**Product**
Swing-away heat transfer press with two stations, on its own floor stand.

**Who and why**
Small garment-printing shops lose time dressing shirts while the press stands idle. They want to load one station while the other presses.

**Must do**
- Press a full 406 × 508 mm (16 × 20 in) transfer at either station.
- Land within 3 mm of the pad's edges and within 0.5° of square.
- Clamp force adjustable from 4 to 8 kN, with at most 200 N of effort from the operator. Stay shut with hands off and stay open when raised.
- Take goods up to 15 mm thick. The hot face clears the work by at least 12 mm when it swings.
- Face at 120 to 200 °C, as transfer makers specify; ready within 25 minutes.
- Let the user take off either lower platen with one spanner.

**Fits into**
- An ordinary 120 V, 15 A outlet. Many customers have no compressed air.
- At most 950 mm wide, 900 mm deep and 1,250 mm high, swing and adjustment included.
- At most 100 kg. Free-standing; it must not tip in use at either station.

**Environment and standards**
- Indoors, with lint and dust, all-day use by several operators.
- Built to UL 499: earthed metalwork, and protection against overheating that does not rely on the controls.

**Business**
- 300 a year.
- Works cost up to $1,200.
- We are a mid-sized maker of print-shop equipment. Our own shop and regional suppliers cover cutting, forming, machining, welding, casting, forging, moulding, finishing, springs, textiles and electronics.

# The design

**What 5 kN does to a press this size**

The pad area is 406 × 508 mm, so 5 kN gives 24 kPa on average. I rate the press at 5 kN, because that is about as far as a 200 N pull will go. The head must hang well out from its support to clear the pads, and at a reach of 378 mm the clamp load makes 5,000 × 0.378 = 1,890 N·m at the column. That moment sizes the column, the arm and the base.

**One head over two pads**

Two heated heads would draw 25 A and the outlet gives 15 A, so one head swings between the pads.

The simplest swing fixes the head rigidly to its arm, with the pads turned to match. The depth limit allows an arm of about 586 mm. Even then the pads must stand 31° either side of centre to clear each other, and they span about 1,220 mm against the 950 allowed.

So the head stays square while the arm turns. It pivots in the arm's tip, and a tie rod as long as the arm, 378 mm between pivots, runs to a fixed post. Base, arm, head and rod form a parallelogram. With 35° of swing each way, the stations lie 217 mm either side of centre and 310 mm in front of the column. The pads are 28 mm apart, and the column's foot just clears their rear edges.

The rod's line passes 99 mm from the head's pivot at one station and 122 mm at the other, so it never nears a dead point. Half a turn of a rod end changes its length by 0.53 mm, or at most 0.31° at the head. Two lugs on the arm meet a polyurethane buffer to end the swing.

**Keeping the clamp load out of the stand**

The load closes inside the press: head, arm, column, base, pad. The stand carries only weight and the operator's pull, so 22 mm square tube with crossed flat braces is enough. Even all 85 kg and a 200 N pull on one top rail's front bolt give about 150 MPa, against 235 for S235.

- **Column:** S355, 60 mm outside and 30 mm bore. 1,890 N·m over 19,800 mm³ is 95 MPa.
- **Arm:** a welded box of 5 mm plate, 86 × 76 mm, deeper at the column. Where it reaches 76 mm the stress is about 43 MPa. A cast arm would need a pattern; plate needs none, which suits the cost aim.
- **Base:** two 50 × 40 × 5 box beams in a V between an 11 mm pedestal and a 6 mm base plate. Even the full moment gives about 80 MPa. The pedestal runs unbroken from the column to both platen seats.

The arm turns on two 60 mm bronze bushes with centres 100 mm apart. Each takes 18.9 kN, or 7.9 MPa.

**Closing by hand**

A powered ram would add a drive and its guarding, which the cost aim does not favour. A plain lever with the same travel would give only 200 × 211 / 22 = 1.9 kN. A toggle gives little force while the platen travels and a lot at the end.

Two pairs of 24 mm links start 60° from straight and push the ram down 2 × 24 × (1 − cos 60°) = 24 mm. They stop 2° past centre, where the load holds them shut. Each link carries 2.5 kN. The 12 mm knee pin bends at about 125 MPa, so the pins are hardened 42CrMo4.

The press gives an estimated 2.6 mm at 5 kN. The pull then peaks 11° before centre, at two thirds of the load: 3,330 × 48 × sin 11° / 211 = 144 N. Pin friction should bring it to 170 to 195 N.

A spring inside the ram lifts the platen with 236 N, against about 180 N of weight.

**Setting pressure and thickness**

An M16 × 2 screw on top of the column moves the whole arm, 8 mm down and 22 mm up. The knob stays away from the heat and the toggle's geometry never changes. The clamp load pulls on the screw's 9.5 mm neck: 5,000 / 71 = 70 MPa. The rod ends' balls let the tie rod tilt as the height changes.

**A hot plate that stays flat on the work**

The heated platen is A356 aluminium, 14 mm thick with ribs to 33 mm, and has a 1,500 W sheathed element cast in. At 120 V that is 12.5 A. An element of 1,750 W would draw 14.6 A and leave only 0.4 A for its tolerance and the controller's supply, while the usual +5% alone is 0.7 A. About 10 kg of aluminium needs 10 × 0.9 × 180 / 1.5 = 1,080 s, or 18 minutes before losses. Mineral-fibre felt under a sheet cover keeps heat off the head.

The platen rocks 1° on a spherical washer to settle on the pad, and four sprung shoulder screws carry it. The cover's screws slide in slots, because the hot casting grows about 1 mm there. A one-shot 250 °C cut-out sits on the platen, apart from the controller.

**How 300 a year gets made**

- **Plates:** laser cut, and most are welded. The pedestal is faced after welding, column seat and platen seats in one cut, so that pads and column agree. The faces where column, lower platens, base and stand bolt together are kept bare, so that metal bonds them.
- **Round parts:** turned, except the posts and tie rod, which are sawn bar with tapped ends. Journals and bush seats that must be concentric are cut in one chucking.
- **Lower platens:** sand cast with draft; the rib crests are milled first, so that the casting lies steady while its face is cut.
- **Heat platen:** gravity die cast. Pins on the element stand between the die halves and fix its height.
- **Covers:** 1 mm sheet, laser cut and folded.
- **Bought:** bushes, thrust bearings, rod ends, spherical washer, disc springs, element, relay, 5 V supply, switches, fuse holder and fasteners.

**Order of assembly**

1. Weld the side frames, brace them, and bolt on the welded base and lower platens. Lay on the pads.
2. Fit the pressure screw into the column, then bolt the column down.
3. Build up the arm with its bushes, ram, spring, head frame and tray, and lower it onto the column. Add the thrust bearing, cap and knob.
4. Fit the tie rod, links, pins, microswitch and handle.
5. Slide in the heat platen from the front and screw it to the ram's foot.
6. Wire up, then close the hood and panel.

**Check against the brief**

- **Coverage:** not shown. Both faces are 406 × 508 mm, so landing 3 mm off leaves a strip of about 2 mm unpressed, even with the heat's growth; the heat platen must overhang by the landing error. Pads and platens have square corners, as a 15 mm radius would leave 6 mm of each corner unpressed, measured along the diagonal.
- **Landing within 3 mm and 0.5°:** to be tested; the rod ends adjust the squareness. The arm's stops don't adjust, and 0.6 mm there is 3 mm at the head, so the buffer's give and the welding tolerance must be worked out first.
- **Clamp force and pull:** **missed.** 8 kN needs an estimated 330 to 370 N; up to 5 kN the pull should stay under 200 N, which is to be tested. Shorter links of 20 mm would save only 9% and cost 4 mm of lift. A handle long enough, at this angle, would strike the platen. It must be at least 211 × 370 / 200 = 390 mm long and set higher, so that the grip locks in front of the platen. That spares nothing on an estimated pull, so the pull at 8 kN must be measured, and size, tipping, stresses and return spring need new sums.
- **Stays shut and open:** shut is met, 2° past centre. Open is met at 1.3 times the weight with the present handle only; the longer one pulls down harder against the spring and must be checked.
- **Goods of 15 mm:** met, with 22 mm of upward adjustment.
- **Swing clearance of 12 mm:** met, 16 mm above the bare pad with the arm fully down; thicker goods need the arm higher, and at the setting for 8 kN the face clears them, as pressed, by 24 − 5.2 = 18.8 mm.
- **Temperature and warm-up:** to be tested.
- **Lower platens:** met, two M8 bolts each from below.
- **Outlet:** met on a circuit of its own, without compressed air. The heater draws a nominal 12.5 A, or 83% of the 15 A fuse. At +5% it draws 13.1 A, which leaves 1.9 A for the controller's 15 W supply. On a shared circuit the NEC allows one plug-in appliance 12 A; the buyer must say if that applies, and the element then drops to 1,300 W, which at +5% draws 11.4 A.
- **Size:** met as drawn, 850 wide, 790 deep with the swing and 1,126 high with the arm raised; the longer handle will add to depth and height.
- **Mass:** met, 85 kg.
- **Tipping:** to be tested; the middle of the present grip stays inside the feet at both stations, but the longer handle puts it in front of them.
- **Lint, dust and all-day use:** not shown. The vents have no filters, so they need them or a lint test, and wear of bushes and pins must be worked out for a daily count from the buyer.
- **UL 499:** **missed** on earthing, the rest to be tested. The head's frame, the arm and the hot platen have earth cores; the column, lower platens, base and stand are bonded to one another but have no core, nor have the ram and handle, which run in PTFE-lined bushes. Flexible cores must earth the base from the arm, and the ram and handle from the head. Their routes and lengths must be worked out for 70° of swing, 30 mm of height adjustment and the handle's 62°.
- **Cost:** not costed; all parts and labour must be priced against the $1,200 before release. The hand toggle, plate weldments and standard bearings serve it.

Other points stay open. The handle kicks if released just short of centre, with about 6.5 J stored. A one-way damper sized for 8 kN must slow its rise without adding to the pull, yet let the spring lift the platen. One millimetre on the height scale is about 1.9 kN, so fine settings go by the knob. Pad pressure at the corners is estimated at half that in the middle, so the platens' ribs need stiffening or proof on full-size transfers. The locked grip sits 34 mm above the warm cover, until the longer handle moves it.

The longer handle, the damper, the flexible earth cores and the heat platen's overhang aren't in the model that follows yet; all four hold up its release.

design.py (build123d, millimetres) builds the pieces and their assembly, and ends with product, the parts list, where each made piece names the folder of its shop programs. Its other words: bodies: what moves as one, the first standing still; joins: how the copies of a body hold; joints: a tree, each at 0 in the pose drawn; stops: copies that meet at the end of a range; loops: pins that close a linkage; followers: pushed along until they touch; springs: their two ends; cables: drawn only; order: each copy with the way it comes from, and how far; show: about six seconds of the product at work; yearly: how many are made in a year; spec: the ratings, loads, sizes and flows of such a product. Part 1 of 3:

FILE: design.py
"""Swing-away heat transfer press with two stations, on a cross-braced stand."""
from functools import cache
from math import asin, atan2, cos, degrees, hypot, radians, sin, tan

from build123d import *


# Stand
TUBE, TUBE_WALL, TUBE_R = 22, 2, 3
STAND_X, STAND_Y = 242.5, 108
LOW_RAIL_Z, LOW_RAIL_L, TOP_RAIL_Z, TOP_RAIL_L = 41, 700, 579, 524
LEG_Y, LEG_LEAN = 289, 10
LEG_L = (TOP_RAIL_Z - LOW_RAIL_Z - TUBE) / cos(radians(LEG_LEAN))
BRACE_W, BRACE_T, BRACE_RISE = 20, 3, 407
BRACE_L, BRACE_ANGLE = hypot(2 * STAND_X, BRACE_RISE), degrees(atan2(BRACE_RISE, 2 * STAND_X))
FOOT_Y, FOOT_D, RIVET_NUT_D = 332, 42, 11
LINER_D, LINER_HOLE = 10, 10.2  # liners that keep the bolts from crushing the tubes

# Base
REACH, SWING = 378, 35  # column to head; the arm's angle over either station
STATION_X, COLUMN_Y = REACH * sin(radians(SWING)), REACH * cos(radians(SWING))
RUNNER_Z, RUNNER_T, RUNNER_BOLT_Y = TOP_RAIL_Z + TUBE / 2, 3, (-30, 290)
CROSS_Y, CROSS_L = (3, 322), 2 * STAND_X + TUBE
BASE_Z, BASE_T = RUNNER_Z + RUNNER_T + TUBE, 6
BEAM, BEAM_H, BEAM_WALL, BEAM_R, BEAM_L = 50, 40, 5, 8, 477
PEDESTAL_Z, PEDESTAL_T, SEAT_W, SEAT_D, SEAT_BOLT_X = BASE_Z + BASE_T + BEAM_H, 11, 156, 220, 62  # pedestal and its two seats
FLANGE_D, FLANGE_T, FLANGE_FLAT, FLANGE_BOLT_R = 132, 18, 53, 55  # the bolts leave room for a 9 mm fillet weld
TIE_X, TIE_Y = -135, 20  # the tie rod's ends, from the column and from the head
POST_D, POST_ANGLE, STOP_R = 20, degrees(atan2(TIE_Y, TIE_X)), 78  # stop post
BUFFER_D, BUFFER_Z, BUFFER_L = 32, 709, 42  # buffer on the stop post
STOP_AT = (STOP_R * cos(radians(POST_ANGLE)), STOP_R * sin(radians(POST_ANGLE)))

# Platens
PLATEN_W, PLATEN_D, DRAFT = 406, 508, 2  # square corners, so that a full transfer is pressed all over
TABLE_Z, TABLE_T, TABLE_RIM, RIM_W, PAD_T = 700, 10, 14, 7, 8
TABLE_H = TABLE_Z - PEDESTAL_Z - PEDESTAL_T
SEAT_BOSSES = [(-SEAT_BOLT_X, 0), (SEAT_BOLT_X, 0)]
TABLE_RIBS, TABLE_CREST, RIB, CAST_R = ((SEAT_BOLT_X, 55), (134, 150)), (300, 360), 10, 2.5  # ribs
HEAT_Z, HEAT_T, HEAT_H, BOSS_AT, BOSS_D = 732, 14, 33, 54, 24
HEAT_RIBS, RIB_INSET = ((BOSS_AT, BOSS_AT), (140, 146)), 20  # ribs
COVER_W, COVER_D, COVER_H, COVER_TOP, COVER_SCREW = 416, 518, 29.5, 39.5, (187, 235)
COVER_HOLE, COVER_SHOULDER, COVER_SLIDE, COVER_SPACER = 50, 5, 3, 5.5  # the hot platen grows 1 at each screw, whose shoulder slides in a slot
ELEMENT_D, ELEMENT_Z, ELEMENT_PITCH, ELEMENT_Y, ELEMENT_BACK = 8, 7, 68, 165, 228  # element
CHAPLET_D, CHAPLET_Y = 3, (-180, 100)  # pins on the element that stand between the halves of the die
BOX_X, BOX_Y, BOX_W, BOX_D, BOX_H, BOX_SCREW_X = 96, 200, 82, 66, 30, 48  # terminal box
STRIP_W, STRIP_D, STRIP_H, STRIP_STOCK, STRIP_EDGE = 56, 74, 17, 2, 214  # pad for the electrics, under the terminal box
SENSOR_AT, PLATEN_EARTH_AT, CUTOUT_AT, CUTOUT_PITCH = (76, 173), (116, 173), (105, 200), 24
FOOT_W, FOOT_T, FOOT_GAP, FOOT_HOLE, RAM_NOSE = 132, 6, 9, 10.8, 4
ROCK, SOCKET_D, SWIVEL_H, SWIVEL_R, MICA_T = 1, 37, 10, 27, 2  # the heat platen rocks on a DIN 6319 spherical washer
SHOULDER_D, SHOULDER_L = 10, 20  # ISO 7379 shoulder screws, with disc springs under their heads
SOCKET_Z, DISCS_L = HEAT_H + FOOT_GAP - RAM_NOSE - SWIVEL_H - MICA_T, SHOULDER_L - FOOT_GAP - FOOT_T

# Column and arm
JOURNAL, PLAY, BUSH_D, BUSH_L, SLEEVE_D = 60, 0.08, 65, 40, 76  # journals and bushes
COLUMN_Z, COLUMN_TOP, COLUMN_BORE, NUT_L, NUT_HEAD = TABLE_Z - TABLE_H + 1, 909, 30, 30, 5  # column and nut
COLLAR_D, COLLAR_H, COLLAR_R, WELD_BEVEL = 70, 29, 5, 8  # the column's thick foot, welded to its flange from both sides
NUT_D, NUT_SPIGOT = 48, COLUMN_BORE - 0.5
POST_SLEEVE_Z, POST_SLEEVE_L, UPPER_BUSH, RELIEF_D = 719, 208, 100, 66  # column sleeve's bore
HEAD_SLEEVE_Z, HEAD_SLEEVE_L = 806, 105
ARM_TOP, ARM_H, CHEEK_T, KNEE_X, KNEE_H = 905, 76, 5, 78, 140
CAP_Z, CAP_D, THICK, CAP_BOLT_R, RING_T, LUG_W = POST_SLEEVE_Z + POST_SLEEVE_L, 110, 12, 47, 8, 16  # cap and stop ring
ARM_GLAND_X, ARM_EARTH_X, GROMMET_X, CONDUIT_HOLE = 105, 135, 253, 16
CONDUIT_D, CONDUIT_R, CONDUIT_SLACK = 10, 36, 15  # the conduit's bends, and its spare length for the swing and the stroke
GLAND_H, GLAND_THREAD = 25, 8
LOWER, RAISE, PITCH = 8, 22, 2  # after 1 of play, frame, platens and pad give 2.6 at 5 kN and 4.2 at 8 kN
SCREW_Z, SCREW_COLLAR, SCREW_JOURNAL, SCREW_THREAD, SCREW_TOP, KNOB_PIN = COLUMN_TOP + LOWER, 6.4, 18, 41, 63, 54  # screw and knob
KNOB_BORE, KNOB_DEPTH, CAP_HOLE, END_FLOAT = 10, 18, 7.5, 0.2  # DIN 6335 knob; the cap is centred and its float set at assembly
SCREW_L = LOWER + NUT_L + RAISE
POINTER_Z, POINTER_T, TICKS, TICK_PITCH, TICK_W, TICK_DEPTH = 752, 1, 33, 1, 0.4, 0.3  # height scale
TIE_D, TIE_THREAD, TIE_PITCH, BALL_W, TIE_END = 12.7, 9.525, 25.4 / 24, 12.7, 32  # 3/8-24 UNF rod ends
TIE_DROP, TIE_BOLT_L, TIE_BOLT_DEPTH = 5, 31.75, 22  # the spacer keeps the rod under the tray with the arm fully lowered

# Head
FLOOR_Z, FLOOR_T, FRAME_T, FRAME_X, FRAME_H, FRAME_FRONT, FRAME_BACK = 916, 8, 6, 34.4, 118, -38, 100
FRAME_Z = FLOOR_Z + FLOOR_T
GUIDE_FLANGE, GUIDE_BOLT_R, KEY_Z = 6, 25, 845
RAM_BUSH_D, RAM_BUSH_L = 39, 30  # seats for 35 x 39 wrapped bushes
GUIDE_Z = HEAD_SLEEVE_Z - 0.3 - GUIDE_FLANGE
RAM_D, RAM_BORE, RAM_Z, RAM_PIN_Z, RAM_HEAD, RAM_BEVEL = 35, 28, HEAT_Z + HEAT_H + FOOT_GAP - RAM_NOSE, 981, 14, 8.5
RAM_L = RAM_PIN_Z + RAM_HEAD - RAM_Z
LINK, LINK_W, LINK_WAIST, LINK_T, LINK_X, PIN_D, PIN_PLAY, OPEN, OVER = 24, 24, 18, 8, RAM_D / 2 + 0.3, 12, 0.05, 60, 2
KNEE = (LINK * sin(radians(OPEN)), LINK * cos(radians(OPEN)))
TOP_PIN_Z = RAM_PIN_Z + 2 * KNEE[1]
STROKE = 2 * (LINK - KNEE[1])
KNEE_OVER = LINK * sin(radians(OVER))
LOCK_Y = -KNEE_OVER - (PIN_D - PIN_PLAY) / 2
UPPER_LINK_X = LINK_X + LINK_T + 0.3
HANDLE_X, HANDLE_T, HANDLE_W, HANDLE_D, ELBOW, HAND = 59, 6, 22, 20, (-72, 67), (-208, 38.5)
CLIP_D, CLIP_T, GROOVE_W = 9, 1.1, 1.15  # DIN 6799 size 9
RAM_GROOVES, TOP_GROOVES = (LINK_X + LINK_T + 0.5, HANDLE_X + HANDLE_T + 0.6), (FRAME_X + FRAME_T + 0.8,)
PIN_END, PIN_CHAMFER, KNEE_EYE, KNEE_END_D = 4, 0.6, 10, 10.03
SPRING_D, SPRING_WIRE, SPRING_COILS, SPRING_FREE, SPRING_SEAT = 27, 3.5, 20, 156, 10  # spring inside the ram
SPRING_L = RAM_PIN_Z - KEY_Z - 2 * SPRING_SEAT
GRIP_X, BAR_W = 141, 20
TRAY_SCREWS = [(x, y) for y in (-48, 92) for x in (-20, 20)]
RELAY_AT, RELAY_PITCH, EARTH_AT = (74.5, 985), 47.6, (50, 1030)  # relay, supply and earth stud
SUPPLY_AT, SUPPLY_PITCH = (74.5, 972), 39.1
FRAME_TOP_Y, EARTH_WAYS, WAY_PITCH, EARTH_BAR_Y, EARTH_BAR_PITCH = 70, 8, 7, 56, 64  # earth bar on the frame's top
MICRO_TIP, MICRO_PRESS, MICRO_TRAVEL = 10.75, 1.7, 2.2  # V3 microswitch that starts the timer; it trips at 1.2
MICRO_AT, MICRO_HOLES = (-KNEE_OVER - LINK_W / 2 + MICRO_PRESS - MICRO_TIP, TOP_PIN_Z - LINK + 8), ((5.15, -11.1), (-5.15, 11.1))
MICRO_T, MICRO_HOLE = 10.3, 5  # the wide holes let it be set 1 each way

# Hood
SHEET, BEND_R, HOOD_R = 1, 1, 6
TRAY_Z = FLOOR_Z - SHEET
HOOD_X, HOOD_FRONT, HOOD_BACK, HOOD_H, HOOD_SKIRT = 82, -24, 128, 188.5, 2
NOSE_X, NOSE_Y, SLOPE, PANEL_H = 56, -128, 15, 177
HOOD_SCREW_Y, NOSE_SCREW_Y, HOOD_SCREW_Z = (28, 112), -97, 10
PANEL_SCREWS = [(x, y) for y in (20.5, 168.5) for x in (-49.5, 49.5)]
INLET_AT, INLET_PITCH, FUSE_AT, GLAND_AT = (40, 150), 42, (-40, 150), (0, 60)  # rear wall
LIP_SCREWS, REAR_VENT_Z = [(-40, 173), (40, 173)], 104  # the hood's lip holds the rear wall's top
ROCKER_AT, KEYPAD_X, KEYPAD_Y, KEYPAD_W, KEYPAD_H, KEYPAD_T = (-35, 144), 15, 148.5, 60, 32, 0.25
DISPLAY_AT, DIGIT_PITCH = (KEYPAD_X, 155), 10.7
KEYS, KEY_SLOT, KEYPAD_GLUE = [(KEYPAD_X + 11 * i, 139.5) for i in (-1, 0, 1)], 10, 0.15  # the slot under the film and its adhesive
LAMPS = [(KEYPAD_X - 23, 158), (KEYPAD_X + 23, 158), (KEYPAD_X + 23, 151)]
BOARD_W, BOARD_Y, BOARD_T, STANDOFF = 56, (28, 165), 1.6, 8  # board
BOARD_SCREWS = [(KEYPAD_X + x, y) for y in (34, 137) for x in (-24, 24)]
TERMINALS = [(KEYPAD_X + 9 * (i - 1.5), BOARD_Y[0] + 3.5) for i in range(4)]  # supply, relay, lock switch, sensor; their mouths face the lower edge
VENTS, VENT_PITCH, VENT_L, VENT_W, VENT_Y = 11, 8, 48, 4, -92  # slots under the nose, for air and the buzzer
CLINCH = 4.2  # hole for M3 clinch nuts and standoffs
TOOTH_T, LUG_T = 0.5, 0.8  # each earth lug lies on a serrated washer, on a spot that is masked from the coat
TRAY_STUD, HOOD_STUD, PANEL_STUD = (-4, 146), (0, 100), (-30, 60)  # flush M4 earth studs

LOW = (Align.CENTER, Align.CENTER, Align.MIN)
HIGH = (Align.CENTER, Align.CENTER, Align.MAX)


def ring(radius, count, start=0, step=None):
    angles = [radians(start + i * (step or 360 / count)) for i in range(count)]
    return [(radius * cos(a), radius * sin(a)) for a in angles]


PEDESTAL_BOLTS, CAP_BOLTS = ring(FLANGE_BOLT_R, 6, -45, 54), ring(CAP_BOLT_R, 6)


def corners(x, y):
    return [(i * x, j * y) for j in (-1, 1) for i in (-1, 1)]


def holes(d, points):
    with Locations(*points):
        Circle(d / 2, mode=Mode.SUBTRACT)


def bar(a, b, width, mode=Mode.ADD):
    a, b = Vector(a), Vector(b)
    with Locations((a + b) / 2):
        SlotCenterToCenter((b - a).length, width, rotation=degrees(atan2((b - a).Y, (b - a).X)), mode=mode)


def drill(d, depth, place):
    """A blind hole with the drill's point, down from the place."""
    with Locations(place):
        Cylinder(d / 2, depth, align=HIGH, mode=Mode.SUBTRACT)
    with Locations(place * Pos(0, 0, -depth)):
        Cone(0, d / 2, 0.3 * d, align=HIGH, mode=Mode.SUBTRACT)


def tapped(d, pitch, depth, place):
    """A blind thread; the drill runs three pitches deeper."""
    drill(d - pitch, depth + 3 * pitch, place)
    with Locations(place):
        Cylinder(d / 2, depth, align=HIGH, mode=Mode.SUBTRACT)


def turned(outline):
    """A body of revolution about Z from (radius, z) corners."""
    with BuildPart() as p:
        with BuildSketch(Plane.XZ):
            Polygon(*outline, align=None)
        revolve(axis=Axis.Z)
    return p.part


def square_tube(size, wall, radius, length, height=None):
    with BuildPart() as p:
        with BuildSketch():
            RectangleRounded(height or size, size, radius)
            offset(amount=-wall, mode=Mode.SUBTRACT)
        extrude(amount=length / 2, both=True)
    return p.part


def flange(a, b, height, up=(0, 0, 1)):
    """A right-angle bend and its wall, from the sheet's outer edge a to b; the outside lies to the right."""
    run, outer = Vector(b) - Vector(a), BEND_R + SHEET
    with BuildPart() as p:
        with BuildSketch(Plane(a, x_dir=run.cross(Vector(up)), z_dir=-run)) as s:
            Polygon((-outer, 0), (outer, 0), (outer, height), (BEND_R, height), (BEND_R, SHEET), (-outer, SHEET), align=None)
            fillet(s.vertices().sort_by_distance((outer, 0))[0], outer)
            fillet(s.vertices().sort_by_distance((BEND_R, SHEET))[0], BEND_R)
            split(bisect_by=Plane.YZ)
        extrude(amount=-run.length)
    return p.part


# ---- Stand

def make_top_rail():
    with BuildPart() as p:
        add(square_tube(TUBE, TUBE_WALL, TUBE_R, TOP_RAIL_L), rotation=(90, 0, 0))
        with Locations(*[(0, y - STAND_Y) for y in RUNNER_BOLT_Y]):
            Cylinder(3.3, TUBE, mode=Mode.SUBTRACT)
            Cylinder(LINER_HOLE / 2, TUBE, align=LOW, mode=Mode.SUBTRACT)
    return p.part


def make_bottom_rail():
    with BuildPart() as p:
        add(square_tube(TUBE, TUBE_WALL, TUBE_R, LOW_RAIL_L), rotation=(90, 0, 0))
        with Locations((0, -FOOT_Y), (0, FOOT_Y)):
            Cylinder(RIVET_NUT_D / 2, TUBE, align=HIGH, mode=Mode.SUBTRACT)
    return p.part


def make_leg():
    with BuildPart() as p:
        add(square_tube(TUBE, TUBE_WALL, TUBE_R, LEG_L + TUBE))
        split(bisect_by=Plane.XY.offset(LEG_L / 2).rotated((LEG_LEAN, 0, 0)), keep=Keep.BOTTOM)
        split(bisect_by=Plane.XY.offset(-LEG_L / 2).rotated((LEG_LEAN, 0, 0)))
        with Locations((0, 0, -BRACE_RISE / 2), (0, 0, BRACE_RISE / 2)):
            Cylinder(3.3, TUBE, rotation=(90, 0, 0), mode=Mode.SUBTRACT)
            Cylinder(LINER_HOLE / 2, TUBE, rotation=(90, 0, 0), align=LOW, mode=Mode.SUBTRACT)
    return p.part


def make_brace():
    with BuildPart() as p:
        with BuildSketch():
            SlotCenterToCenter(BRACE_L, BRACE_W)
            holes(6.6, [(i * BRACE_L / 2, 0) for i in (-1, 0, 1)])
        extrude(amount=BRACE_T)
    return p.part


# ---- Base

def make_runner():
    with BuildPart() as p:
        with BuildSketch():
            bar((0, RUNNER_BOLT_Y[0]), (0, CROSS_Y[1] + TUBE), TUBE)
            holes(6.6, [(0, y) for y in RUNNER_BOLT_Y])
        extrude(amount=RUNNER_T)
    return p.part


def make_cross_tube():
    with BuildPart() as p:
        add(square_tube(TUBE, TUBE_WALL, TUBE_R, CROSS_L), rotation=(0, 90, 0))
    return p.part


def pedestal_outline(reach):
    """Round under the column, with a leg along each beam and an ear for the two posts."""
    with BuildSketch() as s:
        Circle(FLANGE_D / 2)
        with PolarLocations(reach / 2, 2, -90 - SWING, 2 * SWING, endpoint=True):
            Rectangle(reach, BEAM + 8)
        bar((0, 0), (TIE_X, TIE_Y), POST_D + 24)
        fillet(s.vertices().sort_by_distance((0, 0))[:5], 10)
        holes(POST_D + 0.4, [STOP_AT, (TIE_X, TIE_Y)])
    return s.sketch


def make_base_plate():
    with BuildPart() as p:
        extrude(pedestal_outline(BEAM_L - 10), BASE_T)
    return p.part


SEATS = [(i * STATION_X, -COLUMN_Y) for i in (-1, 1)]
SEAT_HOLES = [(x + dx, y + dy) for x, y in SEATS for dx, dy in SEAT_BOSSES]


def make_pedestal():
    """The beams' top flange. It carries the column and both platens on one face, which is milled after welding."""
    with BuildPart() as p:
        with BuildSketch():
            add(pedestal_outline(REACH))
            with Locations(*SEATS):
                RectangleRounded(SEAT_W, SEAT_D, 8)
            holes(10, PEDESTAL_BOLTS)
            holes(9, SEAT_HOLES)
        extrude(amount=PEDESTAL_T)
    return p.part


def make_beam():
    with BuildPart() as p:
        add(square_tube(BEAM, BEAM_WALL, BEAM_R, 2 * BEAM_L, BEAM_H), rotation=(0, 90, 0))
        split(bisect_by=Plane.YZ.rotated((0, 0, 90 - SWING)))
    return p.part


TIE_Z = FLOOR_Z - TIE_DROP - BALL_W / 2
ANCHOR_L, STOP_POST_L = TIE_Z - BALL_W / 2 - BASE_Z, POINTER_Z - BASE_Z


def make_anchor_post():
    with BuildPart() as p:
        Cylinder(POST_D / 2, ANCHOR_L, align=LOW)
        tapped(TIE_THREAD, TIE_PITCH, TIE_BOLT_DEPTH, Pos(0, 0, ANCHOR_L))
    return p.part


def make_stop_post():
    with BuildPart() as p:
        Cylinder(POST_D / 2, STOP_POST_L, align=LOW)
        tapped(6, 1, 14, Pos(0, 0, STOP_POST_L))
    return p.part


def make_pointer():
    tip = STOP_R - SLEEVE_D / 2 - 1
    with BuildPart() as p:
        with BuildSketch():
            Circle(8)
            Polygon((0, -6), (tip, -0.6), (tip, 0.6), (0, 6), align=None)
            holes(6.6, [(0, 0)])
        extrude(amount=POINTER_T)
    return p.part


# ---- Platens: each lies on its working face

def rib_grid(ribs, width, depth, mode=Mode.ADD):
    for x, y in ribs:
        for i in (-1, 1):
            bar((i * x, -depth / 2), (i * x, depth / 2), RIB, mode)
            bar((-width / 2, i * y), (width / 2, i * y), RIB, mode)


def lower_platen_body():
    """A plate with a rim, and eight ribs whose crests are milled to one plane."""
    with BuildPart() as p:
        with BuildSketch():
            Rectangle(PLATEN_W, PLATEN_D)
        extrude(amount=TABLE_RIM, taper=DRAFT)
        with BuildSketch(Plane.XY.offset(TABLE_RIM)):
            RectangleRounded(PLATEN_W - 36, PLATEN_D - 36, 4)
        with BuildSketch(Plane.XY.offset(TABLE_H)):
            RectangleRounded(*TABLE_CREST, 4)
        loft()
        with BuildSketch(Plane.XY.offset(TABLE_H)) as pockets:
            Rectangle(PLATEN_W - 2 * RIM_W, PLATEN_D - 2 * RIM_W)
            rib_grid(TABLE_RIBS, PLATEN_W, PLATEN_D, Mode.SUBTRACT)
            holes(BOSS_D, SEAT_BOSSES)
            fillet(pockets.vertices(), 8)
        extrude(amount=TABLE_T - TABLE_H, taper=DRAFT, mode=Mode.SUBTRACT)
        fillet(p.edges().filter_by_position(Axis.Z, TABLE_T - 0.01, TABLE_T + 0.01), CAST_R)
    return p.part


def make_lower_platen():
    with BuildPart() as p:
        add(lower_platen_body())
        for x, y in SEAT_BOSSES:
            tapped(8, 1.25, 15, Pos(x, y, TABLE_H))
    return p.part


def make_pad():
    with BuildPart() as p:
        with BuildSketch():
            Rectangle(PLATEN_W, PLATEN_D)
        extrude(amount=PAD_T)
    return p.part


ELEMENT_ENDS, ELEMENT_TOP, ELEMENT_PIN = [(BOX_X - 16, ELEMENT_BACK), (BOX_X, ELEMENT_BACK)], 24, 8
ELEMENT_RUNS = [(i - 2.5) * ELEMENT_PITCH for i in range(6)]
CHAPLETS = [(x, y) for x in ELEMENT_RUNS for y in CHAPLET_Y]

@cache
def make_element():
    """Sheathed heater: six runs, with both cold ends turned up under the terminal box. Its chaplets are milled flush with the face."""
    runs, turn, bend = ELEMENT_RUNS, ELEMENT_PITCH / 2, 10
    front = -ELEMENT_BACK + turn
    with BuildPart() as p:
        with BuildLine() as path:
            for (x, y), outer, way in zip(ELEMENT_ENDS, (runs[0], runs[-1]), (-1, 1)):
                Line((x, y, ELEMENT_TOP), (x, y, ELEMENT_Z + bend))
                TangentArc((x, y, ELEMENT_Z + bend), (x + way * bend, y, ELEMENT_Z), tangent=(0, 0, -1))
                FilletPolyline((x + way * bend, y, ELEMENT_Z), (outer, y, ELEMENT_Z), (outer, front, ELEMENT_Z), radius=turn)
            for x in runs[1:-1]:
                Line((x, front, ELEMENT_Z), (x, ELEMENT_Y, ELEMENT_Z))
            for i, x in enumerate(runs[:-1]):
                y = ELEMENT_Y if i % 2 else front
                TangentArc((x, y, ELEMENT_Z), (x + ELEMENT_PITCH, y, ELEMENT_Z), tangent=(0, y, 0))
        with BuildSketch(Plane((*ELEMENT_ENDS[0], ELEMENT_TOP))):
            Circle(ELEMENT_D / 2)
        sweep(path=path.wire())
        with Locations(*[(*end, ELEMENT_TOP) for end in ELEMENT_ENDS]):
            Cylinder(2, ELEMENT_PIN, align=LOW)
        with Locations(*CHAPLETS):
            Cylinder(CHAPLET_D / 2, HEAT_T, align=LOW)
    return p.part


STRIP_HOLES = [(4, 0.7, SENSOR_AT), (4, 0.7, PLATEN_EARTH_AT), *[(3, 0.5, (CUTOUT_AT[0] + i * CUTOUT_PITCH / 2, CUTOUT_AT[1])) for i in (-1, 1)]]

def heat_platen_body():
    """Plate, eight ribs round a solid middle, bosses and the pad; crests and bosses are milled to one plane."""
    with BuildPart() as p:
        with BuildSketch():
            Rectangle(PLATEN_W, PLATEN_D)
        extrude(amount=HEAT_T, taper=DRAFT)
        with BuildSketch(Plane.XY.offset(HEAT_H)) as ribs:
            rib_grid(HEAT_RIBS, PLATEN_W - 2 * RIB_INSET, PLATEN_D - 2 * RIB_INSET)
            Rectangle(2 * BOSS_AT, 2 * BOSS_AT)
            with Locations(*corners(BOSS_AT, BOSS_AT)):
                Circle(BOSS_D / 2)
            fillet([v for v in ribs.vertices() if abs(v.X) < HEAT_RIBS[1][0] + RIB and abs(v.Y) < HEAT_RIBS[1][1] + RIB], 6)
        extrude(amount=HEAT_T - HEAT_H, taper=-DRAFT)
        with Locations(*[(x, y, HEAT_T) for x, y in corners(*COVER_SCREW)]):
            Cone(7, 6, HEAT_H - HEAT_T, align=LOW)
        with BuildSketch(Plane((BOX_X, BOX_Y, HEAT_T))):
            RectangleRounded(STRIP_W, STRIP_D, 4)
        extrude(amount=STRIP_H + STRIP_STOCK - HEAT_T, taper=DRAFT)
        roots = p.edges().filter_by_position(Axis.Z, HEAT_T - 0.01, HEAT_T + 0.01)
        fillet([e for e in roots if abs(e.center().X) < PLATEN_W / 2 - 6 and abs(e.center().Y) < PLATEN_D / 2 - 6], CAST_R)
    return p.part


def make_heat_platen():
    with BuildPart() as p:
        add(heat_platen_body())
        add(make_element(), mode=Mode.SUBTRACT)
        with Locations((0, 0, SOCKET_Z)):
            Cylinder(SOCKET_D / 2, HEAT_H, align=LOW, mode=Mode.SUBTRACT)
        for x, y in corners(BOSS_AT, BOSS_AT):
            tapped(8, 1.25, 16, Pos(x, y, HEAT_H))
        for x, y in corners(*COVER_SCREW):
            tapped(4, 0.7, 11, Pos(x, y, HEAT_H))
        with Locations((BOX_X, STRIP_EDGE, STRIP_H)):
            Box(STRIP_W + 2, STRIP_EDGE - BOX_Y + STRIP_D / 2 + 1, STRIP_STOCK, align=(Align.CENTER, Align.MAX, Align.MIN), mode=Mode.SUBTRACT)
        for d, pitch, point in STRIP_HOLES:
            tapped(d, pitch, 9, Pos(*point, STRIP_H))
    return p.part


BLANKET_T, BLANKET_R, BLANKET_NOTCH, BOX_WINDOW = 10, 8, 30, (BOX_D - 6, BOX_W - 6)  # the ribs press into the blanket
BLANKET_HOLES = [(COVER_HOLE - 5, (0, 0))] + [(SHOULDER_D + 2, boss) for boss in corners(BOSS_AT, BOSS_AT)]


def make_blanket():
    with BuildPart() as p:
        with BuildSketch():
            Rectangle(PLATEN_W, PLATEN_D)
            for d, point in BLANKET_HOLES:
                holes(d, [point])
            with Locations(*corners(PLATEN_W / 2, PLATEN_D / 2)):
                RectangleRounded(2 * BLANKET_NOTCH, 2 * BLANKET_NOTCH, BLANKET_R, mode=Mode.SUBTRACT)
            with Locations((BOX_X, BOX_Y)):
                RectangleRounded(*BOX_WINDOW, BLANKET_R, mode=Mode.SUBTRACT)
        extrude(amount=BLANKET_T)
    return p.part


BOX_SCREWS = [(BOX_X, BOX_Y + i * BOX_SCREW_X) for i in (-1, 1)]
BEND = BEND_R + SHEET


def pan(width, depth, heights):
    """A floor with four walls: front, right, back, left."""
    x, y = width / 2 - BEND, depth / 2 - BEND
    edge = [(-x, -y), (x, -y), (x, y), (-x, y)]
    with BuildPart() as p:
        Box(2 * x, 2 * y, SHEET, align=LOW)
        for a, b, height in zip(edge, edge[1:] + edge[:1], heights):
            add(flange(a, b, height))
    return p.part


def make_platen_cover():
    with BuildPart() as p:
        add(pan(COVER_W, COVER_D, [COVER_H] * 4), rotation=(180, 0, 0))
        with BuildSketch():
            with Locations((BOX_X, BOX_Y)):
                RectangleRounded(*BOX_WINDOW, 4)
            for x, y in corners(*COVER_SCREW):
                with Locations((x, y)):
                    SlotCenterToCenter(COVER_SLIDE, COVER_SHOULDER + 0.5, rotation=degrees(atan2(y, x)))
            for d, points in (COVER_HOLE, [(0, 0)]), (SHOULDER_D + 4, corners(BOSS_AT, BOSS_AT)), (CLINCH, BOX_SCREWS):
                with Locations(*points):
                    Circle(d / 2)
        extrude(amount=-SHEET, mode=Mode.SUBTRACT)
    return p.part


def make_terminal_box():
    """Lies on its lid, which has the earth stud. It covers the element's ends, the cut-out and the sensor."""
    x, y = BOX_W / 2 - SHEET, BOX_D / 2 - BEND
    with BuildPart() as p:
        add(pan(BOX_W, BOX_D, [BOX_H - 0.5, BOX_H - BEND] * 2))
        for i in (-1, 1):
            add(flange((i * x, i * y, BOX_H - BEND), (i * x, -i * y, BOX_H - BEND), 14, up=(i, 0, 0)))
            with Locations((i * BOX_SCREW_X, 0, BOX_H)):
                Cylinder(2, 4 * SHEET, mode=Mode.SUBTRACT)
        with Locations((0, -BOX_D / 2, BOX_H / 2)):
            Cylinder(8.1, 4 * SHEET, rotation=(90, 0, 0), mode=Mode.SUBTRACT)
        Hole(2)
    return p.part


# ---- Column and arm

COLUMN_L = COLUMN_TOP - NUT_HEAD - COLUMN_Z


def make_column():
    with BuildPart() as p:
        Cylinder(COLLAR_D / 2, COLLAR_H, align=LOW)
        Cylinder((JOURNAL - PLAY) / 2, COLUMN_L, align=LOW)
        rims = p.edges().filter_by(GeomType.CIRCLE).group_by(Axis.Z)
        fillet(rims[1].sort_by(SortBy.RADIUS)[0], COLLAR_R)
        chamfer(p.edges().sort_by(Axis.Z)[0], WELD_BEVEL)
        chamfer(p.edges().sort_by(Axis.Z)[-1], 1)
        Hole(COLUMN_BORE / 2)
    return p.part


def collar(bore, d, points):
    with BuildPart() as p:
        with BuildSketch():
            Circle(CAP_D / 2)
            holes(bore, [(0, 0)])
            holes(d, points)
        extrude(amount=THICK)
    return p.part


def make_column_flange():
    """Lies on its top; the flat clears the lower platens. Its seating is faced square to the column after welding."""
    with BuildPart() as p:
        with BuildSketch():
            Circle(FLANGE_D / 2)
            split(bisect_by=Plane.XZ.offset(FLANGE_FLAT), keep=Keep.BOTTOM)
            holes(COLLAR_D + 0.4, [(0, 0)])
            holes(11, PEDESTAL_BOLTS)
        extrude(amount=FLANGE_T)
    return p.part


def make_sleeve_flange():
    return collar(SLEEVE_D + 0.4, 6, CAP_BOLTS)


def make_cap():
    return collar(16, CAP_HOLE, CAP_BOLTS)


def make_column_nut():
    with BuildPart() as p:
        Cylinder(NUT_SPIGOT / 2, NUT_L, align=HIGH)
        Cylinder(NUT_D / 2, NUT_HEAD, align=HIGH)
        Hole(8)  # M16
    return p.part


STEM_R = KNOB_BORE / 2 - 0.02
SCREW_OUTLINE = [(7, -SCREW_L), (8, 1 - SCREW_L), (8, -4), (6.5, -4), (6.5, 0), (12.5, 0), (12.5, SCREW_COLLAR), (7.9, SCREW_COLLAR), (7.9, SCREW_JOURNAL),
                 (4.75, SCREW_JOURNAL), (4.75, SCREW_JOURNAL + 3), (6, SCREW_JOURNAL + 3), (6, SCREW_THREAD - 1), (STEM_R, SCREW_THREAD),
                 (4.75, SCREW_THREAD), (4.75, SCREW_THREAD + 5), (STEM_R, SCREW_THREAD + 5), (STEM_R, SCREW_TOP - 0.5), (4.5, SCREW_TOP)]


def make_pressure_screw():
    """M16 into the column, M12 for the nut that keeps it in the cap."""
    with BuildPart() as p:
        add(turned([(0, -SCREW_L), *SCREW_OUTLINE, (0, SCREW_TOP)]))
        tapped(8, 1.25, 17, Pos(0, 0, -SCREW_L) * Rot(180, 0, 0))
        with Locations((0, 0, KNOB_PIN)):
            Cylinder(1.5, 20, rotation=(0, 90, 0), mode=Mode.SUBTRACT)
    return p.part


def sleeve(length):
    with BuildPart() as p:
        Cylinder(SLEEVE_D / 2, length, align=LOW)
        Hole(BUSH_D / 2)  # seat for 60 x 65 wrapped bushes
    return p.part


TICK_Z = [POINTER_Z + LOWER - POST_SLEEVE_Z - i * TICK_PITCH for i in range(TICKS)]


def make_column_sleeve():
    """The height scale's ticks run all round, so that the pointer reads them at either station; every eighth is deeper."""
    with BuildPart() as p:
        add(sleeve(POST_SLEEVE_L))
        with Locations((0, 0, UPPER_BUSH + BUSH_L)):
            Cylinder(RELIEF_D / 2, POST_SLEEVE_L, align=LOW, mode=Mode.SUBTRACT)
        with BuildSketch(Plane.XZ):
            for i, z in enumerate(TICK_Z):
                with Locations((SLEEVE_D / 2, z + TICK_W / 2)):
                    Rectangle(2 * TICK_DEPTH * (1 if i % 8 else 2), TICK_W)
        revolve(axis=Axis.Z, mode=Mode.SUBTRACT)
    return p.part


def make_head_sleeve():
    return sleeve(HEAD_SLEEVE_L)


def make_cheek():
    with BuildPart() as p:
        with BuildSketch() as s:
            Polygon((-8, 0), (-8, -KNEE_H), (KNEE_X - KNEE_H + ARM_H, -KNEE_H), (KNEE_X, -ARM_H), (REACH + 8, -ARM_H), (REACH + 8, 0), align=None)
            fillet(s.vertices(), 3)
        extrude(amount=CHEEK_T)
    return p.part


def arm_strip(*drilled):
    with BuildPart() as p:
        with BuildSketch():
            with Locations((REACH / 2, 0)):
                Rectangle(REACH - 44, SLEEVE_D)
            holes(SLEEVE_D + 0.4, [(0, 0), (REACH, 0)])
            for d, x in drilled:
                holes(d, [(x, 0)])
        extrude(amount=CHEEK_T)
    return p.part


def make_arm_top():
    return arm_strip((CONDUIT_HOLE, ARM_GLAND_X), (4, ARM_EARTH_X))  # M16 x 1.5 gland, M4 earth screw


def make_arm_bottom():
    return arm_strip((CONDUIT_HOLE, GROMMET_X))  # it closes the arm to a box


def make_stop_ring():
    """Its two lugs meet the buffer over the two stations."""
    half = SWING + degrees(asin(((BUFFER_D + LUG_W) / 2) / STOP_R))
    with BuildPart() as p:
        with BuildSketch():
            Circle(SLEEVE_D / 2 + 10)
            with PolarLocations(STOP_R / 2, 2, -half, 2 * half, endpoint=True):
                SlotCenterToCenter(STOP_R, LUG_W)
            holes(SLEEVE_D + 0.4, [(0, 0)])
        extrude(amount=RING_T)
    return p.part


TIE_L = REACH - 2 * TIE_END


def make_tie_rod():
    with BuildPart() as p:
        Cylinder(TIE_D / 2, TIE_L)
        for turn in (0, 180):
            tapped(TIE_THREAD, TIE_PITCH, 24, Rot(turn, 0, 0) * Pos(0, 0, TIE_L / 2))
    return p.part


# ---- Head

GUIDE_L = FLOOR_Z - GUIDE_Z
GUIDE_OUTLINE = [(SLEEVE_D / 2 - 1, 0), (SLEEVE_D / 2, 1), (SLEEVE_D / 2, GUIDE_FLANGE), ((JOURNAL - PLAY) / 2, GUIDE_FLANGE),
                 ((JOURNAL - PLAY) / 2, GUIDE_L - 0.5), ((JOURNAL - PLAY) / 2 - 0.5, GUIDE_L)]
GUIDE_BOLTS = ring(GUIDE_BOLT_R, 6, 30)


def make_guide_tube():
    with BuildPart() as p:
        add(turned([(RAM_BUSH_D / 2, 0), *GUIDE_OUTLINE, (RAM_BUSH_D / 2, GUIDE_L)]))
        for x, y in GUIDE_BOLTS:
            tapped(5, 0.8, 12, Pos(x, y, GUIDE_L))
        with Locations((0, 0, KEY_Z - GUIDE_Z)):
            Cylinder(PIN_D / 2, JOURNAL, rotation=(0, 90, 0), mode=Mode.SUBTRACT)
    return p.part


SLOT_W, SLOT_L = PIN_D + 0.1, STROKE + 2
SLOT_Z = KEY_Z - RAM_Z + (SLOT_W - PIN_D) / 2


def make_ram():
    """The guide's key pin runs in the slot: it stops the ram from turning, and ends its rise. The bevel lets the knee pin pass."""
    with BuildPart() as p:
        Cylinder((RAM_D - PLAY) / 2, RAM_L, align=LOW)
        Hole(RAM_BORE / 2)
        with BuildSketch(Plane.YZ):
            bar((0, SLOT_Z), (0, SLOT_Z + SLOT_L), SLOT_W)
            with Locations((0, RAM_PIN_Z - RAM_Z)):
                Circle(PIN_D / 2)
            with Locations((RAM_D / 2, RAM_L)):
                RegularPolygon(RAM_BEVEL, 4)
        extrude(amount=RAM_D, both=True, mode=Mode.SUBTRACT)
    return p.part


def make_ram_foot():
    with BuildPart() as p:
        with BuildSketch():
            RectangleRounded(FOOT_W, FOOT_W, 12)
            holes(RAM_D + 0.2, [(0, 0)])
            holes(FOOT_HOLE, corners(BOSS_AT, BOSS_AT))
        extrude(amount=FOOT_T)
    return p.part


SEAT_PLUG_R, SEAT_SPIGOT_R, SEAT_SPIGOT_L = RAM_BORE / 2 - 0.3, SPRING_D / 2 - SPRING_WIRE - 0.3, 8
SEAT_OUTLINE = [(SEAT_SPIGOT_R - 1, SPRING_SEAT + SEAT_SPIGOT_L), (SEAT_SPIGOT_R, SPRING_SEAT + SEAT_SPIGOT_L - 1), (SEAT_SPIGOT_R, SPRING_SEAT),
                (SEAT_PLUG_R, SPRING_SEAT), (SEAT_PLUG_R, PIN_D / 2)]


def make_spring_seat():
    """A button: its spigot sits in the spring, which keeps its back on the pin. Heights count from the pin's axis."""
    return turned([(0, SPRING_SEAT + SEAT_SPIGOT_L), *SEAT_OUTLINE, (0, PIN_D / 2)])


def make_return_spring():
    with BuildPart() as p:
        Cylinder(SPRING_D / 2, SPRING_L, align=LOW)
        Hole(SPRING_D / 2 - SPRING_WIRE)
    return p.part


GRIPS = [(-GRIP_X, 0), (GRIP_X, 0)]


def make_frame_floor():
    """With the two side bars that carry the grips and the tie rod."""
    with BuildPart() as p:
        with BuildSketch():
            with Locations((0, 24)):
                RectangleRounded(2 * (FRAME_X + 2 * FRAME_T), 164, 6)
            bar(*GRIPS, BAR_W)
            bar((TIE_X, 2), (TIE_X, TIE_Y), 24)
            holes(RAM_D + 1.5, [(0, 0)])
            holes(5.5, GUIDE_BOLTS)
            holes(6, GRIPS)
            holes(4, TRAY_SCREWS)
            holes(TIE_THREAD, [(TIE_X, TIE_Y)])
        extrude(amount=FLOOR_T)
    return p.part


RELAY_SCREWS = [(RELAY_AT[0], RELAY_AT[1] - FRAME_Z + i * RELAY_PITCH / 2) for i in (-1, 1)]
EARTH_SCREW = (EARTH_AT[0], EARTH_AT[1] - FRAME_Z)
SUPPLY_SCREWS = [(SUPPLY_AT[0], SUPPLY_AT[1] - FRAME_Z + i * SUPPLY_PITCH / 2) for i in (-1, 1)]
MICRO_SCREWS = [(MICRO_AT[0] + y, MICRO_AT[1] - FRAME_Z - z) for y, z in MICRO_HOLES]
TOP_PIN_AT = (0, TOP_PIN_Z - FRAME_Z)


def make_frame_side():
    """The window's front edge stops the knee pin past centre."""
    with BuildPart() as p:
        with BuildSketch():
            with Locations((FRAME_FRONT, 0)):
                Rectangle(FRAME_BACK - FRAME_FRONT, FRAME_H, align=Align.MIN)
            with BuildSketch(mode=Mode.SUBTRACT) as window:
                with Locations((LOCK_Y, TOP_PIN_AT[1])):
                    Rectangle(KNEE[0] + 2 * PIN_D - 6, 2 * LINK + PIN_D, align=(Align.MIN, Align.MAX))
                holes(2 * LINK - PIN_D - 4, [TOP_PIN_AT])
                fillet(window.vertices(), 3)
            holes(PIN_D, [TOP_PIN_AT])
            holes(4, [*RELAY_SCREWS, EARTH_SCREW])
            holes(MICRO_HOLE, MICRO_SCREWS)
            holes(3.4, SUPPLY_SCREWS)
        extrude(amount=FRAME_T)
    return p.part


EARTH_BAR_SCREWS = [(i * EARTH_BAR_PITCH / 2, EARTH_BAR_Y - FRAME_TOP_Y) for i in (-1, 1)]


def make_frame_top():
    with BuildPart() as p:
        with BuildSketch():
            RectangleRounded(2 * (FRAME_X + 2 * FRAME_T), 50, 3)
            holes(4, EARTH_BAR_SCREWS)
        extrude(amount=FRAME_T)
    return p.part


LINK_BUSH_D, LINK_EYES = 14, [(0, 0), (LINK, 0)]  # seats for 12 x 14 wrapped bushes


def make_link():
    with BuildPart() as p:
        with BuildSketch() as s:
            bar(*LINK_EYES, LINK_WAIST)
            for eye in LINK_EYES:
                with Locations(eye):
                    Circle(LINK_W / 2)
            fillet([v for v in s.vertices() if 0 < v.X < LINK], 3)
            holes(LINK_BUSH_D, LINK_EYES)
        extrude(amount=LINK_T)
    return p.part


PIN_R = (PIN_D - PIN_PLAY) / 2


def pin_end(radius, z):
    return [(radius - PIN_CHAMFER, z), (radius, z - PIN_CHAMFER)]


RAM_PIN_END, TOP_PIN_END = [pin_end(PIN_R, grooves[-1] + PIN_END) for grooves in (RAM_GROOVES, TOP_GROOVES)]
KNEE_PIN_END = [*pin_end(KNEE_END_D / 2, HANDLE_X + HANDLE_T + 1), (KNEE_END_D / 2, HANDLE_X), (PIN_R, HANDLE_X)]


def grooved_pin(end, grooves=()):
    with BuildPart() as p:
        add(turned([(0, 0), (0, end[0][1]), *end, (PIN_R, 0)]))
        for z in grooves:
            with Locations((0, 0, z)):
                Cylinder(PIN_D, GROOVE_W, align=LOW, mode=Mode.SUBTRACT)
                Cylinder(CLIP_D / 2, GROOVE_W, align=LOW)
        mirror(about=Plane.XY)
    return p.part


def make_ram_pin():
    return grooved_pin(RAM_PIN_END, RAM_GROOVES)


def make_knee_pin():
    """The handle's arms are pressed on its ends, up to the shoulders."""
    return grooved_pin(KNEE_PIN_END)


def make_top_pin():
    return grooved_pin(TOP_PIN_END, TOP_GROOVES)

def make_handle_arm():
    """A bell crank on the ram pin and the knee pin."""
    with BuildPart() as p:
        with BuildSketch():
            bar((0, 0), KNEE, LINK_W)
            bar((0, 0), ELBOW, HANDLE_W)
            bar(ELBOW, HAND, HANDLE_W)
            holes(PIN_D, [(0, 0)])
            holes(KNEE_EYE, [KNEE])
            holes(6.6, [HAND])
        extrude(amount=HANDLE_T)
    return p.part


def make_handle_grip():
    with BuildPart() as p:
        Cylinder(HANDLE_D / 2, 2 * HANDLE_X)
        chamfer(p.edges().filter_by(GeomType.CIRCLE), 0.5)
        for turn in (0, 180):
            tapped(6, 1, 16, Rot(turn, 0, 0) * Pos(0, 0, HANDLE_X))
    return p.part


# ---- Hood: heights count from the tray's underside

def on_slope(up, behind=0):
    """(y, z) of a place up the front panel and behind its face."""
    s, c = sin(radians(SLOPE)), cos(radians(SLOPE))
    return (NOSE_Y + up * s + behind * c, up * c - behind * s)


def under_slope(z, behind=0):
    return (NOSE_Y + z * tan(radians(SLOPE)) + behind / cos(radians(SLOPE)), z)

def make_tray():
    x, nose, back, wall = HOOD_X - SHEET - BEND, NOSE_X - SHEET - BEND, HOOD_BACK - SHEET - BEND, 17
    nose_front, nose_back, side_front = NOSE_Y + 10, HOOD_FRONT - 6, BAR_W / 2 + 6
    with BuildPart() as p:
        with BuildSketch():
            Polygon((0, NOSE_Y + 2), (nose, NOSE_Y + 2), (nose, HOOD_FRONT + 2), (x, HOOD_FRONT + 2), (x, back), (0, back), align=None)
            holes(3, [(nose, nose_front - 1.5), (nose, nose_back + 1.5), (x, side_front - 1.5)])  # bend reliefs
        extrude(amount=SHEET)
        add(flange((nose, nose_front), (nose, nose_back), wall))
        add(flange((x, side_front), (x, back), wall))
        with BuildSketch(Plane.YZ):
            with Locations(*[(y, HOOD_SCREW_Z) for y in (NOSE_SCREW_Y, *HOOD_SCREW_Y)]):
                Circle(CLINCH / 2)
        extrude(amount=HOOD_X, mode=Mode.SUBTRACT)
        mirror(about=Plane.YZ)
        add(flange((x, back), (-x, back), HOOD_H - 9))
        with BuildSketch():
            Circle(44)
            with Locations(*TRAY_SCREWS):
                Circle(2.25)
            with Locations((0, VENT_Y)), GridLocations(VENT_PITCH, 0, VENTS, 1):
                SlotOverall(VENT_L, VENT_W, rotation=90)
        extrude(amount=SHEET, mode=Mode.SUBTRACT)
        with BuildSketch(Plane.XZ):
            with Locations(INLET_AT):
                Rectangle(32.2, 24.2)  # IEC 60320 C20 inlet
                with GridLocations(INLET_PITCH, 0, 2, 1):
                    Circle(CLINCH / 2)
            with Locations(FUSE_AT):
                Circle(6.45)
            with Locations(TRAY_STUD):
                Circle(2)
            with Locations(GLAND_AT):
                Circle(8.1)
            with Locations(*LIP_SCREWS):
                Circle(CLINCH / 2)
            with Locations((0, REAR_VENT_Z)), GridLocations(VENT_PITCH, 0, VENTS, 1):
                SlotOverall(VENT_L, VENT_W, rotation=90)
        extrude(amount=-HOOD_BACK, mode=Mode.SUBTRACT)
    return p.part


def hood_strip(front, half):
    """The hood's top, from its rear lip over to the front; front gives the corners there at a depth under the outer face."""
    outer, inner = [[(HOOD_BACK - t, HOOD_H - 22), (HOOD_BACK - t, HOOD_H - t), *front(t)] for t in (0, SHEET)]
    with BuildPart() as p:
        with BuildSketch(Plane.YZ) as s:
            Polygon(*outer, *inner[::-1], align=None)
            for side, radius in (outer, HOOD_R + SHEET), (inner, HOOD_R):
                fillet([s.vertices().sort_by_distance(corner)[0] for corner in side[1:3]], radius)
        extrude(amount=half, both=True)
    return p.part


def make_hood_top():
    with BuildPart() as p:
        add(hood_strip(lambda t: [(HOOD_FRONT + t, HOOD_H - t), (HOOD_FRONT + t, HOOD_SKIRT)], HOOD_X))
        with Locations((0, HOOD_FRONT, 0)):
            Box(2 * (NOSE_X + SHEET), 2 * (HOOD_R + 3), 2 * HOOD_H, mode=Mode.SUBTRACT)
            Box(2 * (HANDLE_X + HANDLE_T + 2.5), 10, 106, align=LOW, mode=Mode.SUBTRACT)  # the handle's slots
        add(hood_strip(lambda t: [under_slope(HOOD_H - t, t), on_slope(PANEL_H + 0.6, t)], NOSE_X))
        with Locations((*HOOD_STUD, HOOD_H)):
            Hole(2, 2 * SHEET)
        with Locations(*[Pos(x, HOOD_BACK, z) * Rot(90, 0, 0) for x, z in LIP_SCREWS]):
            Hole(2, 2 * SHEET)
    return p.part


def make_hood_side():
    with BuildPart() as p:
        with BuildSketch() as s:
            with Locations((HOOD_FRONT + SHEET, HOOD_SKIRT)):
                Rectangle(HOOD_BACK - HOOD_FRONT - 2 * SHEET, HOOD_H - SHEET - HOOD_SKIRT, align=Align.MIN)
            fillet(s.vertices().group_by(Axis.Y)[-1], HOOD_R)
            Rectangle(BAR_W + 2, 2 * (SHEET + FLOOR_T + 1), mode=Mode.SUBTRACT)
            holes(4, [(y, HOOD_SCREW_Z) for y in HOOD_SCREW_Y])
        extrude(amount=SHEET)
    return p.part


def make_left_nose_side():
    back, top, fold = HOOD_FRONT + 9, HOOD_H - SHEET, SHEET + BEND
    foot, head = on_slope(3, fold), on_slope(PANEL_H - 1, fold)
    with BuildPart() as p:
        with BuildSketch() as s:
            Polygon(foot, (back, foot[1]), (back, top), under_slope(top, SHEET), on_slope(PANEL_H + 0.6, SHEET),
                    on_slope(PANEL_H + 0.6, fold + 1), on_slope(PANEL_H - 1, fold + 1), head, align=None)
            fillet(s.vertices().sort_by_distance(under_slope(top, SHEET))[0], HOOD_R)
            holes(4, [(NOSE_SCREW_Y, HOOD_SCREW_Z)])
        extrude(amount=SHEET)
        add(flange(head, foot, 11.5))
        for x, up in PANEL_SCREWS[1::2]:
            with Locations(Plane((*on_slope(up, SHEET), NOSE_X - x), z_dir=(cos(radians(SLOPE)), -sin(radians(SLOPE)), 0))):
                Cylinder(CLINCH / 2, 4 * SHEET, mode=Mode.SUBTRACT)
    return p.part


def make_right_nose_side():
    with BuildPart() as p:
        add(make_left_nose_side().mirror(Plane.XY))
    return p.part


def make_front_panel():
    with BuildPart() as p:
        with BuildSketch():
            RectangleRounded(2 * NOSE_X, PANEL_H, 1, align=(Align.CENTER, Align.MIN))
            with Locations(DISPLAY_AT):
                Rectangle(3 * DIGIT_PITCH + 1, 14.5, mode=Mode.SUBTRACT)
            bar(KEYS[0], KEYS[-1], KEY_SLOT, Mode.SUBTRACT)
            holes(5.5, LAMPS)
            with Locations(ROCKER_AT):
                Rectangle(12.9, 19.2, mode=Mode.SUBTRACT)
            holes(4, [*PANEL_SCREWS, PANEL_STUD])
            holes(CLINCH, BOARD_SCREWS)
        extrude(amount=SHEET)
    return p.part


def make_keypad():
    """An unbroken tinted film: display and lamps shine through it, and it flexes onto the keys, whose stems end just under it."""
    with BuildPart() as p:
        with BuildSketch():
            with Locations((KEYPAD_X, KEYPAD_Y)):
                RectangleRounded(KEYPAD_W, KEYPAD_H + 2, 1.5)
        extrude(amount=KEYPAD_T)
    return p.part


def make_controller():
    with BuildPart() as p:
        with BuildSketch():
            with Locations((KEYPAD_X, BOARD_Y[0])):
                Rectangle(BOARD_W, BOARD_Y[1] - BOARD_Y[0], align=(Align.CENTER, Align.MIN))
            holes(3.2, BOARD_SCREWS)
        extrude(amount=BOARD_T)
    return p.part


# ---- Bought parts

@cache
def tube(bore, outside, length):
    return turned([(bore / 2, 0), (outside / 2, 0), (outside / 2, length), (bore / 2, length)])


@cache
def hexagon(flats, height, bore=0, shank=(0, 0)):
    """A nut, or with a shank (diameter, length) a bolt."""
    with BuildPart() as p:
        with BuildSketch():
            RegularPolygon(flats / 2, 6, major_radius=False)
        extrude(amount=height)
        if bore:
            Hole(bore / 2)
        else:
            Cylinder(shank[0] / 2, shank[1], align=HIGH)
    return p.part


def hex_bolt(d, length):
    return hexagon(*{6: (10, 4), 8: (13, 5.3), 10: (16, 6.4), TIE_THREAD: (14.3, 6)}[d], shank=(d, length))


@cache
def screw(d, length, head, height, crown=0.6):
    with BuildPart() as p:
        add(turned([(0, -length), (d / 2, -length), (d / 2, 0), (head / 2, 0), (head / 2, height * 0.4), (crown * head / 2, height), (0, height)]))
    return p.part


def button_screw(length):
    return screw(6, length, 10.5, 3.3, 0.4)


def pan_screw(d, length):
    return screw(d, length, *{3: (5.6, 2.4), 4: (8, 3.1)}[d])


@cache
def lock_nut(flats, height, bore, overall):
    with BuildPart() as p:
        add(hexagon(flats, height, bore))
        add(turned([(bore / 2, height), (0.47 * flats, height), (0.4 * flats, overall), (bore / 2, overall)]))
    return p.part


def make_clinch_nut():
    return turned([(1.5, -0.9), (CLINCH / 2, -0.9), (CLINCH / 2, 0), (3.15, 0), (3.15, 1.5), (1.5, 1.5)])


def make_shoulder_screw():
    return turned([(0, -13), (4, -13), (4, 0), (SHOULDER_D / 2, 0), (SHOULDER_D / 2, SHOULDER_L), (8, SHOULDER_L), (8, SHOULDER_L + 7), (0, SHOULDER_L + 7)])


SWIVEL_CENTRE = SWIVEL_R + 2  # above the seat's underside


def make_swivel_seat():
    with BuildPart() as p:
        add(tube(23.2, 36, 7.5))
        with Locations((0, 0, SWIVEL_CENTRE)):
            Sphere(SWIVEL_R, mode=Mode.SUBTRACT)
    return p.part


def make_swivel_washer():
    with BuildPart() as p:
        add(tube(21, 36, SWIVEL_H))
        with Locations((0, 0, SWIVEL_CENTRE)):
            Sphere(SWIVEL_R - 0.02, mode=Mode.INTERSECT)
    return p.part


def make_cord_clip():
    with BuildPart() as p:
        with BuildSketch():
            bar((0, 0), (12, 0), 12)
            holes(6.4, [(0, 0)])
        extrude(amount=1.6)
        with BuildSketch(Plane.XZ):
            with Locations((16, 6.6)):
                Circle(6.6)
                Circle(5, mode=Mode.SUBTRACT)
        extrude(amount=6, both=True)
    return p.part


@cache
def make_clip():
    with BuildPart() as p:
        add(tube(CLIP_D, 18.5, CLIP_T))
        Box(20, CLIP_D - 1.4, CLIP_T, align=(Align.MIN, Align.CENTER, Align.MIN), mode=Mode.SUBTRACT)
    return p.part


@cache
def plug(size, wall, radius, height=None):
    with BuildPart() as p:
        with BuildSketch():
            RectangleRounded(height or size, size, radius)
        extrude(amount=3)
        with BuildSketch():
            RectangleRounded(height or size, size, radius)
            offset(amount=0.04 - wall)  # its ribs, as squeezed in the tube
        extrude(amount=-12)
    return p.part


def make_grommet():
    bore, neck, rim, barb, lip = 5, CONDUIT_HOLE / 2 + 0.1, 11, 0.6, 2.5
    return turned([(bore, -lip), (rim, -lip), (rim, 0), (neck, 0), (neck, CHEEK_T), (neck + barb, CHEEK_T), (neck - barb, CHEEK_T + lip), (bore, CHEEK_T + lip)])


def make_cover_screw():
    r, top = COVER_SHOULDER / 2, COVER_SPACER + SHEET + 0.5
    return turned([(0, -9), (2, -9), (2, 0), (r, 0), (r, top), (5, top), (5, top + 1), (3, top + 2.6), (0, top + 2.6)])


WAYS = [WAY_PITCH * (i - (EARTH_WAYS - 1) / 2) for i in range(EARTH_WAYS)]


def make_earth_bar():
    with BuildPart() as p:
        Box(EARTH_BAR_PITCH + 10, 8, 9, align=LOW)
        with Locations(*[(x, 0, 0) for x, _ in EARTH_BAR_SCREWS]):
            Hole(2.25)
        with Locations(*[(x, 0, 4) for x in WAYS]):
            Cylinder(1.3, 8, rotation=(90, 0, 0), mode=Mode.SUBTRACT)  # as its screw clamps the core
        with Locations(*[(x, 0, 9) for x in WAYS]):
            Cylinder(2.8, 4, align=LOW)
    return p.part


def make_rivet_nut():
    return turned([(4, -1.5), (7.5, -1.5), (7.5, 0), (RIVET_NUT_D / 2, 0), (RIVET_NUT_D / 2, 14), (4, 14)])
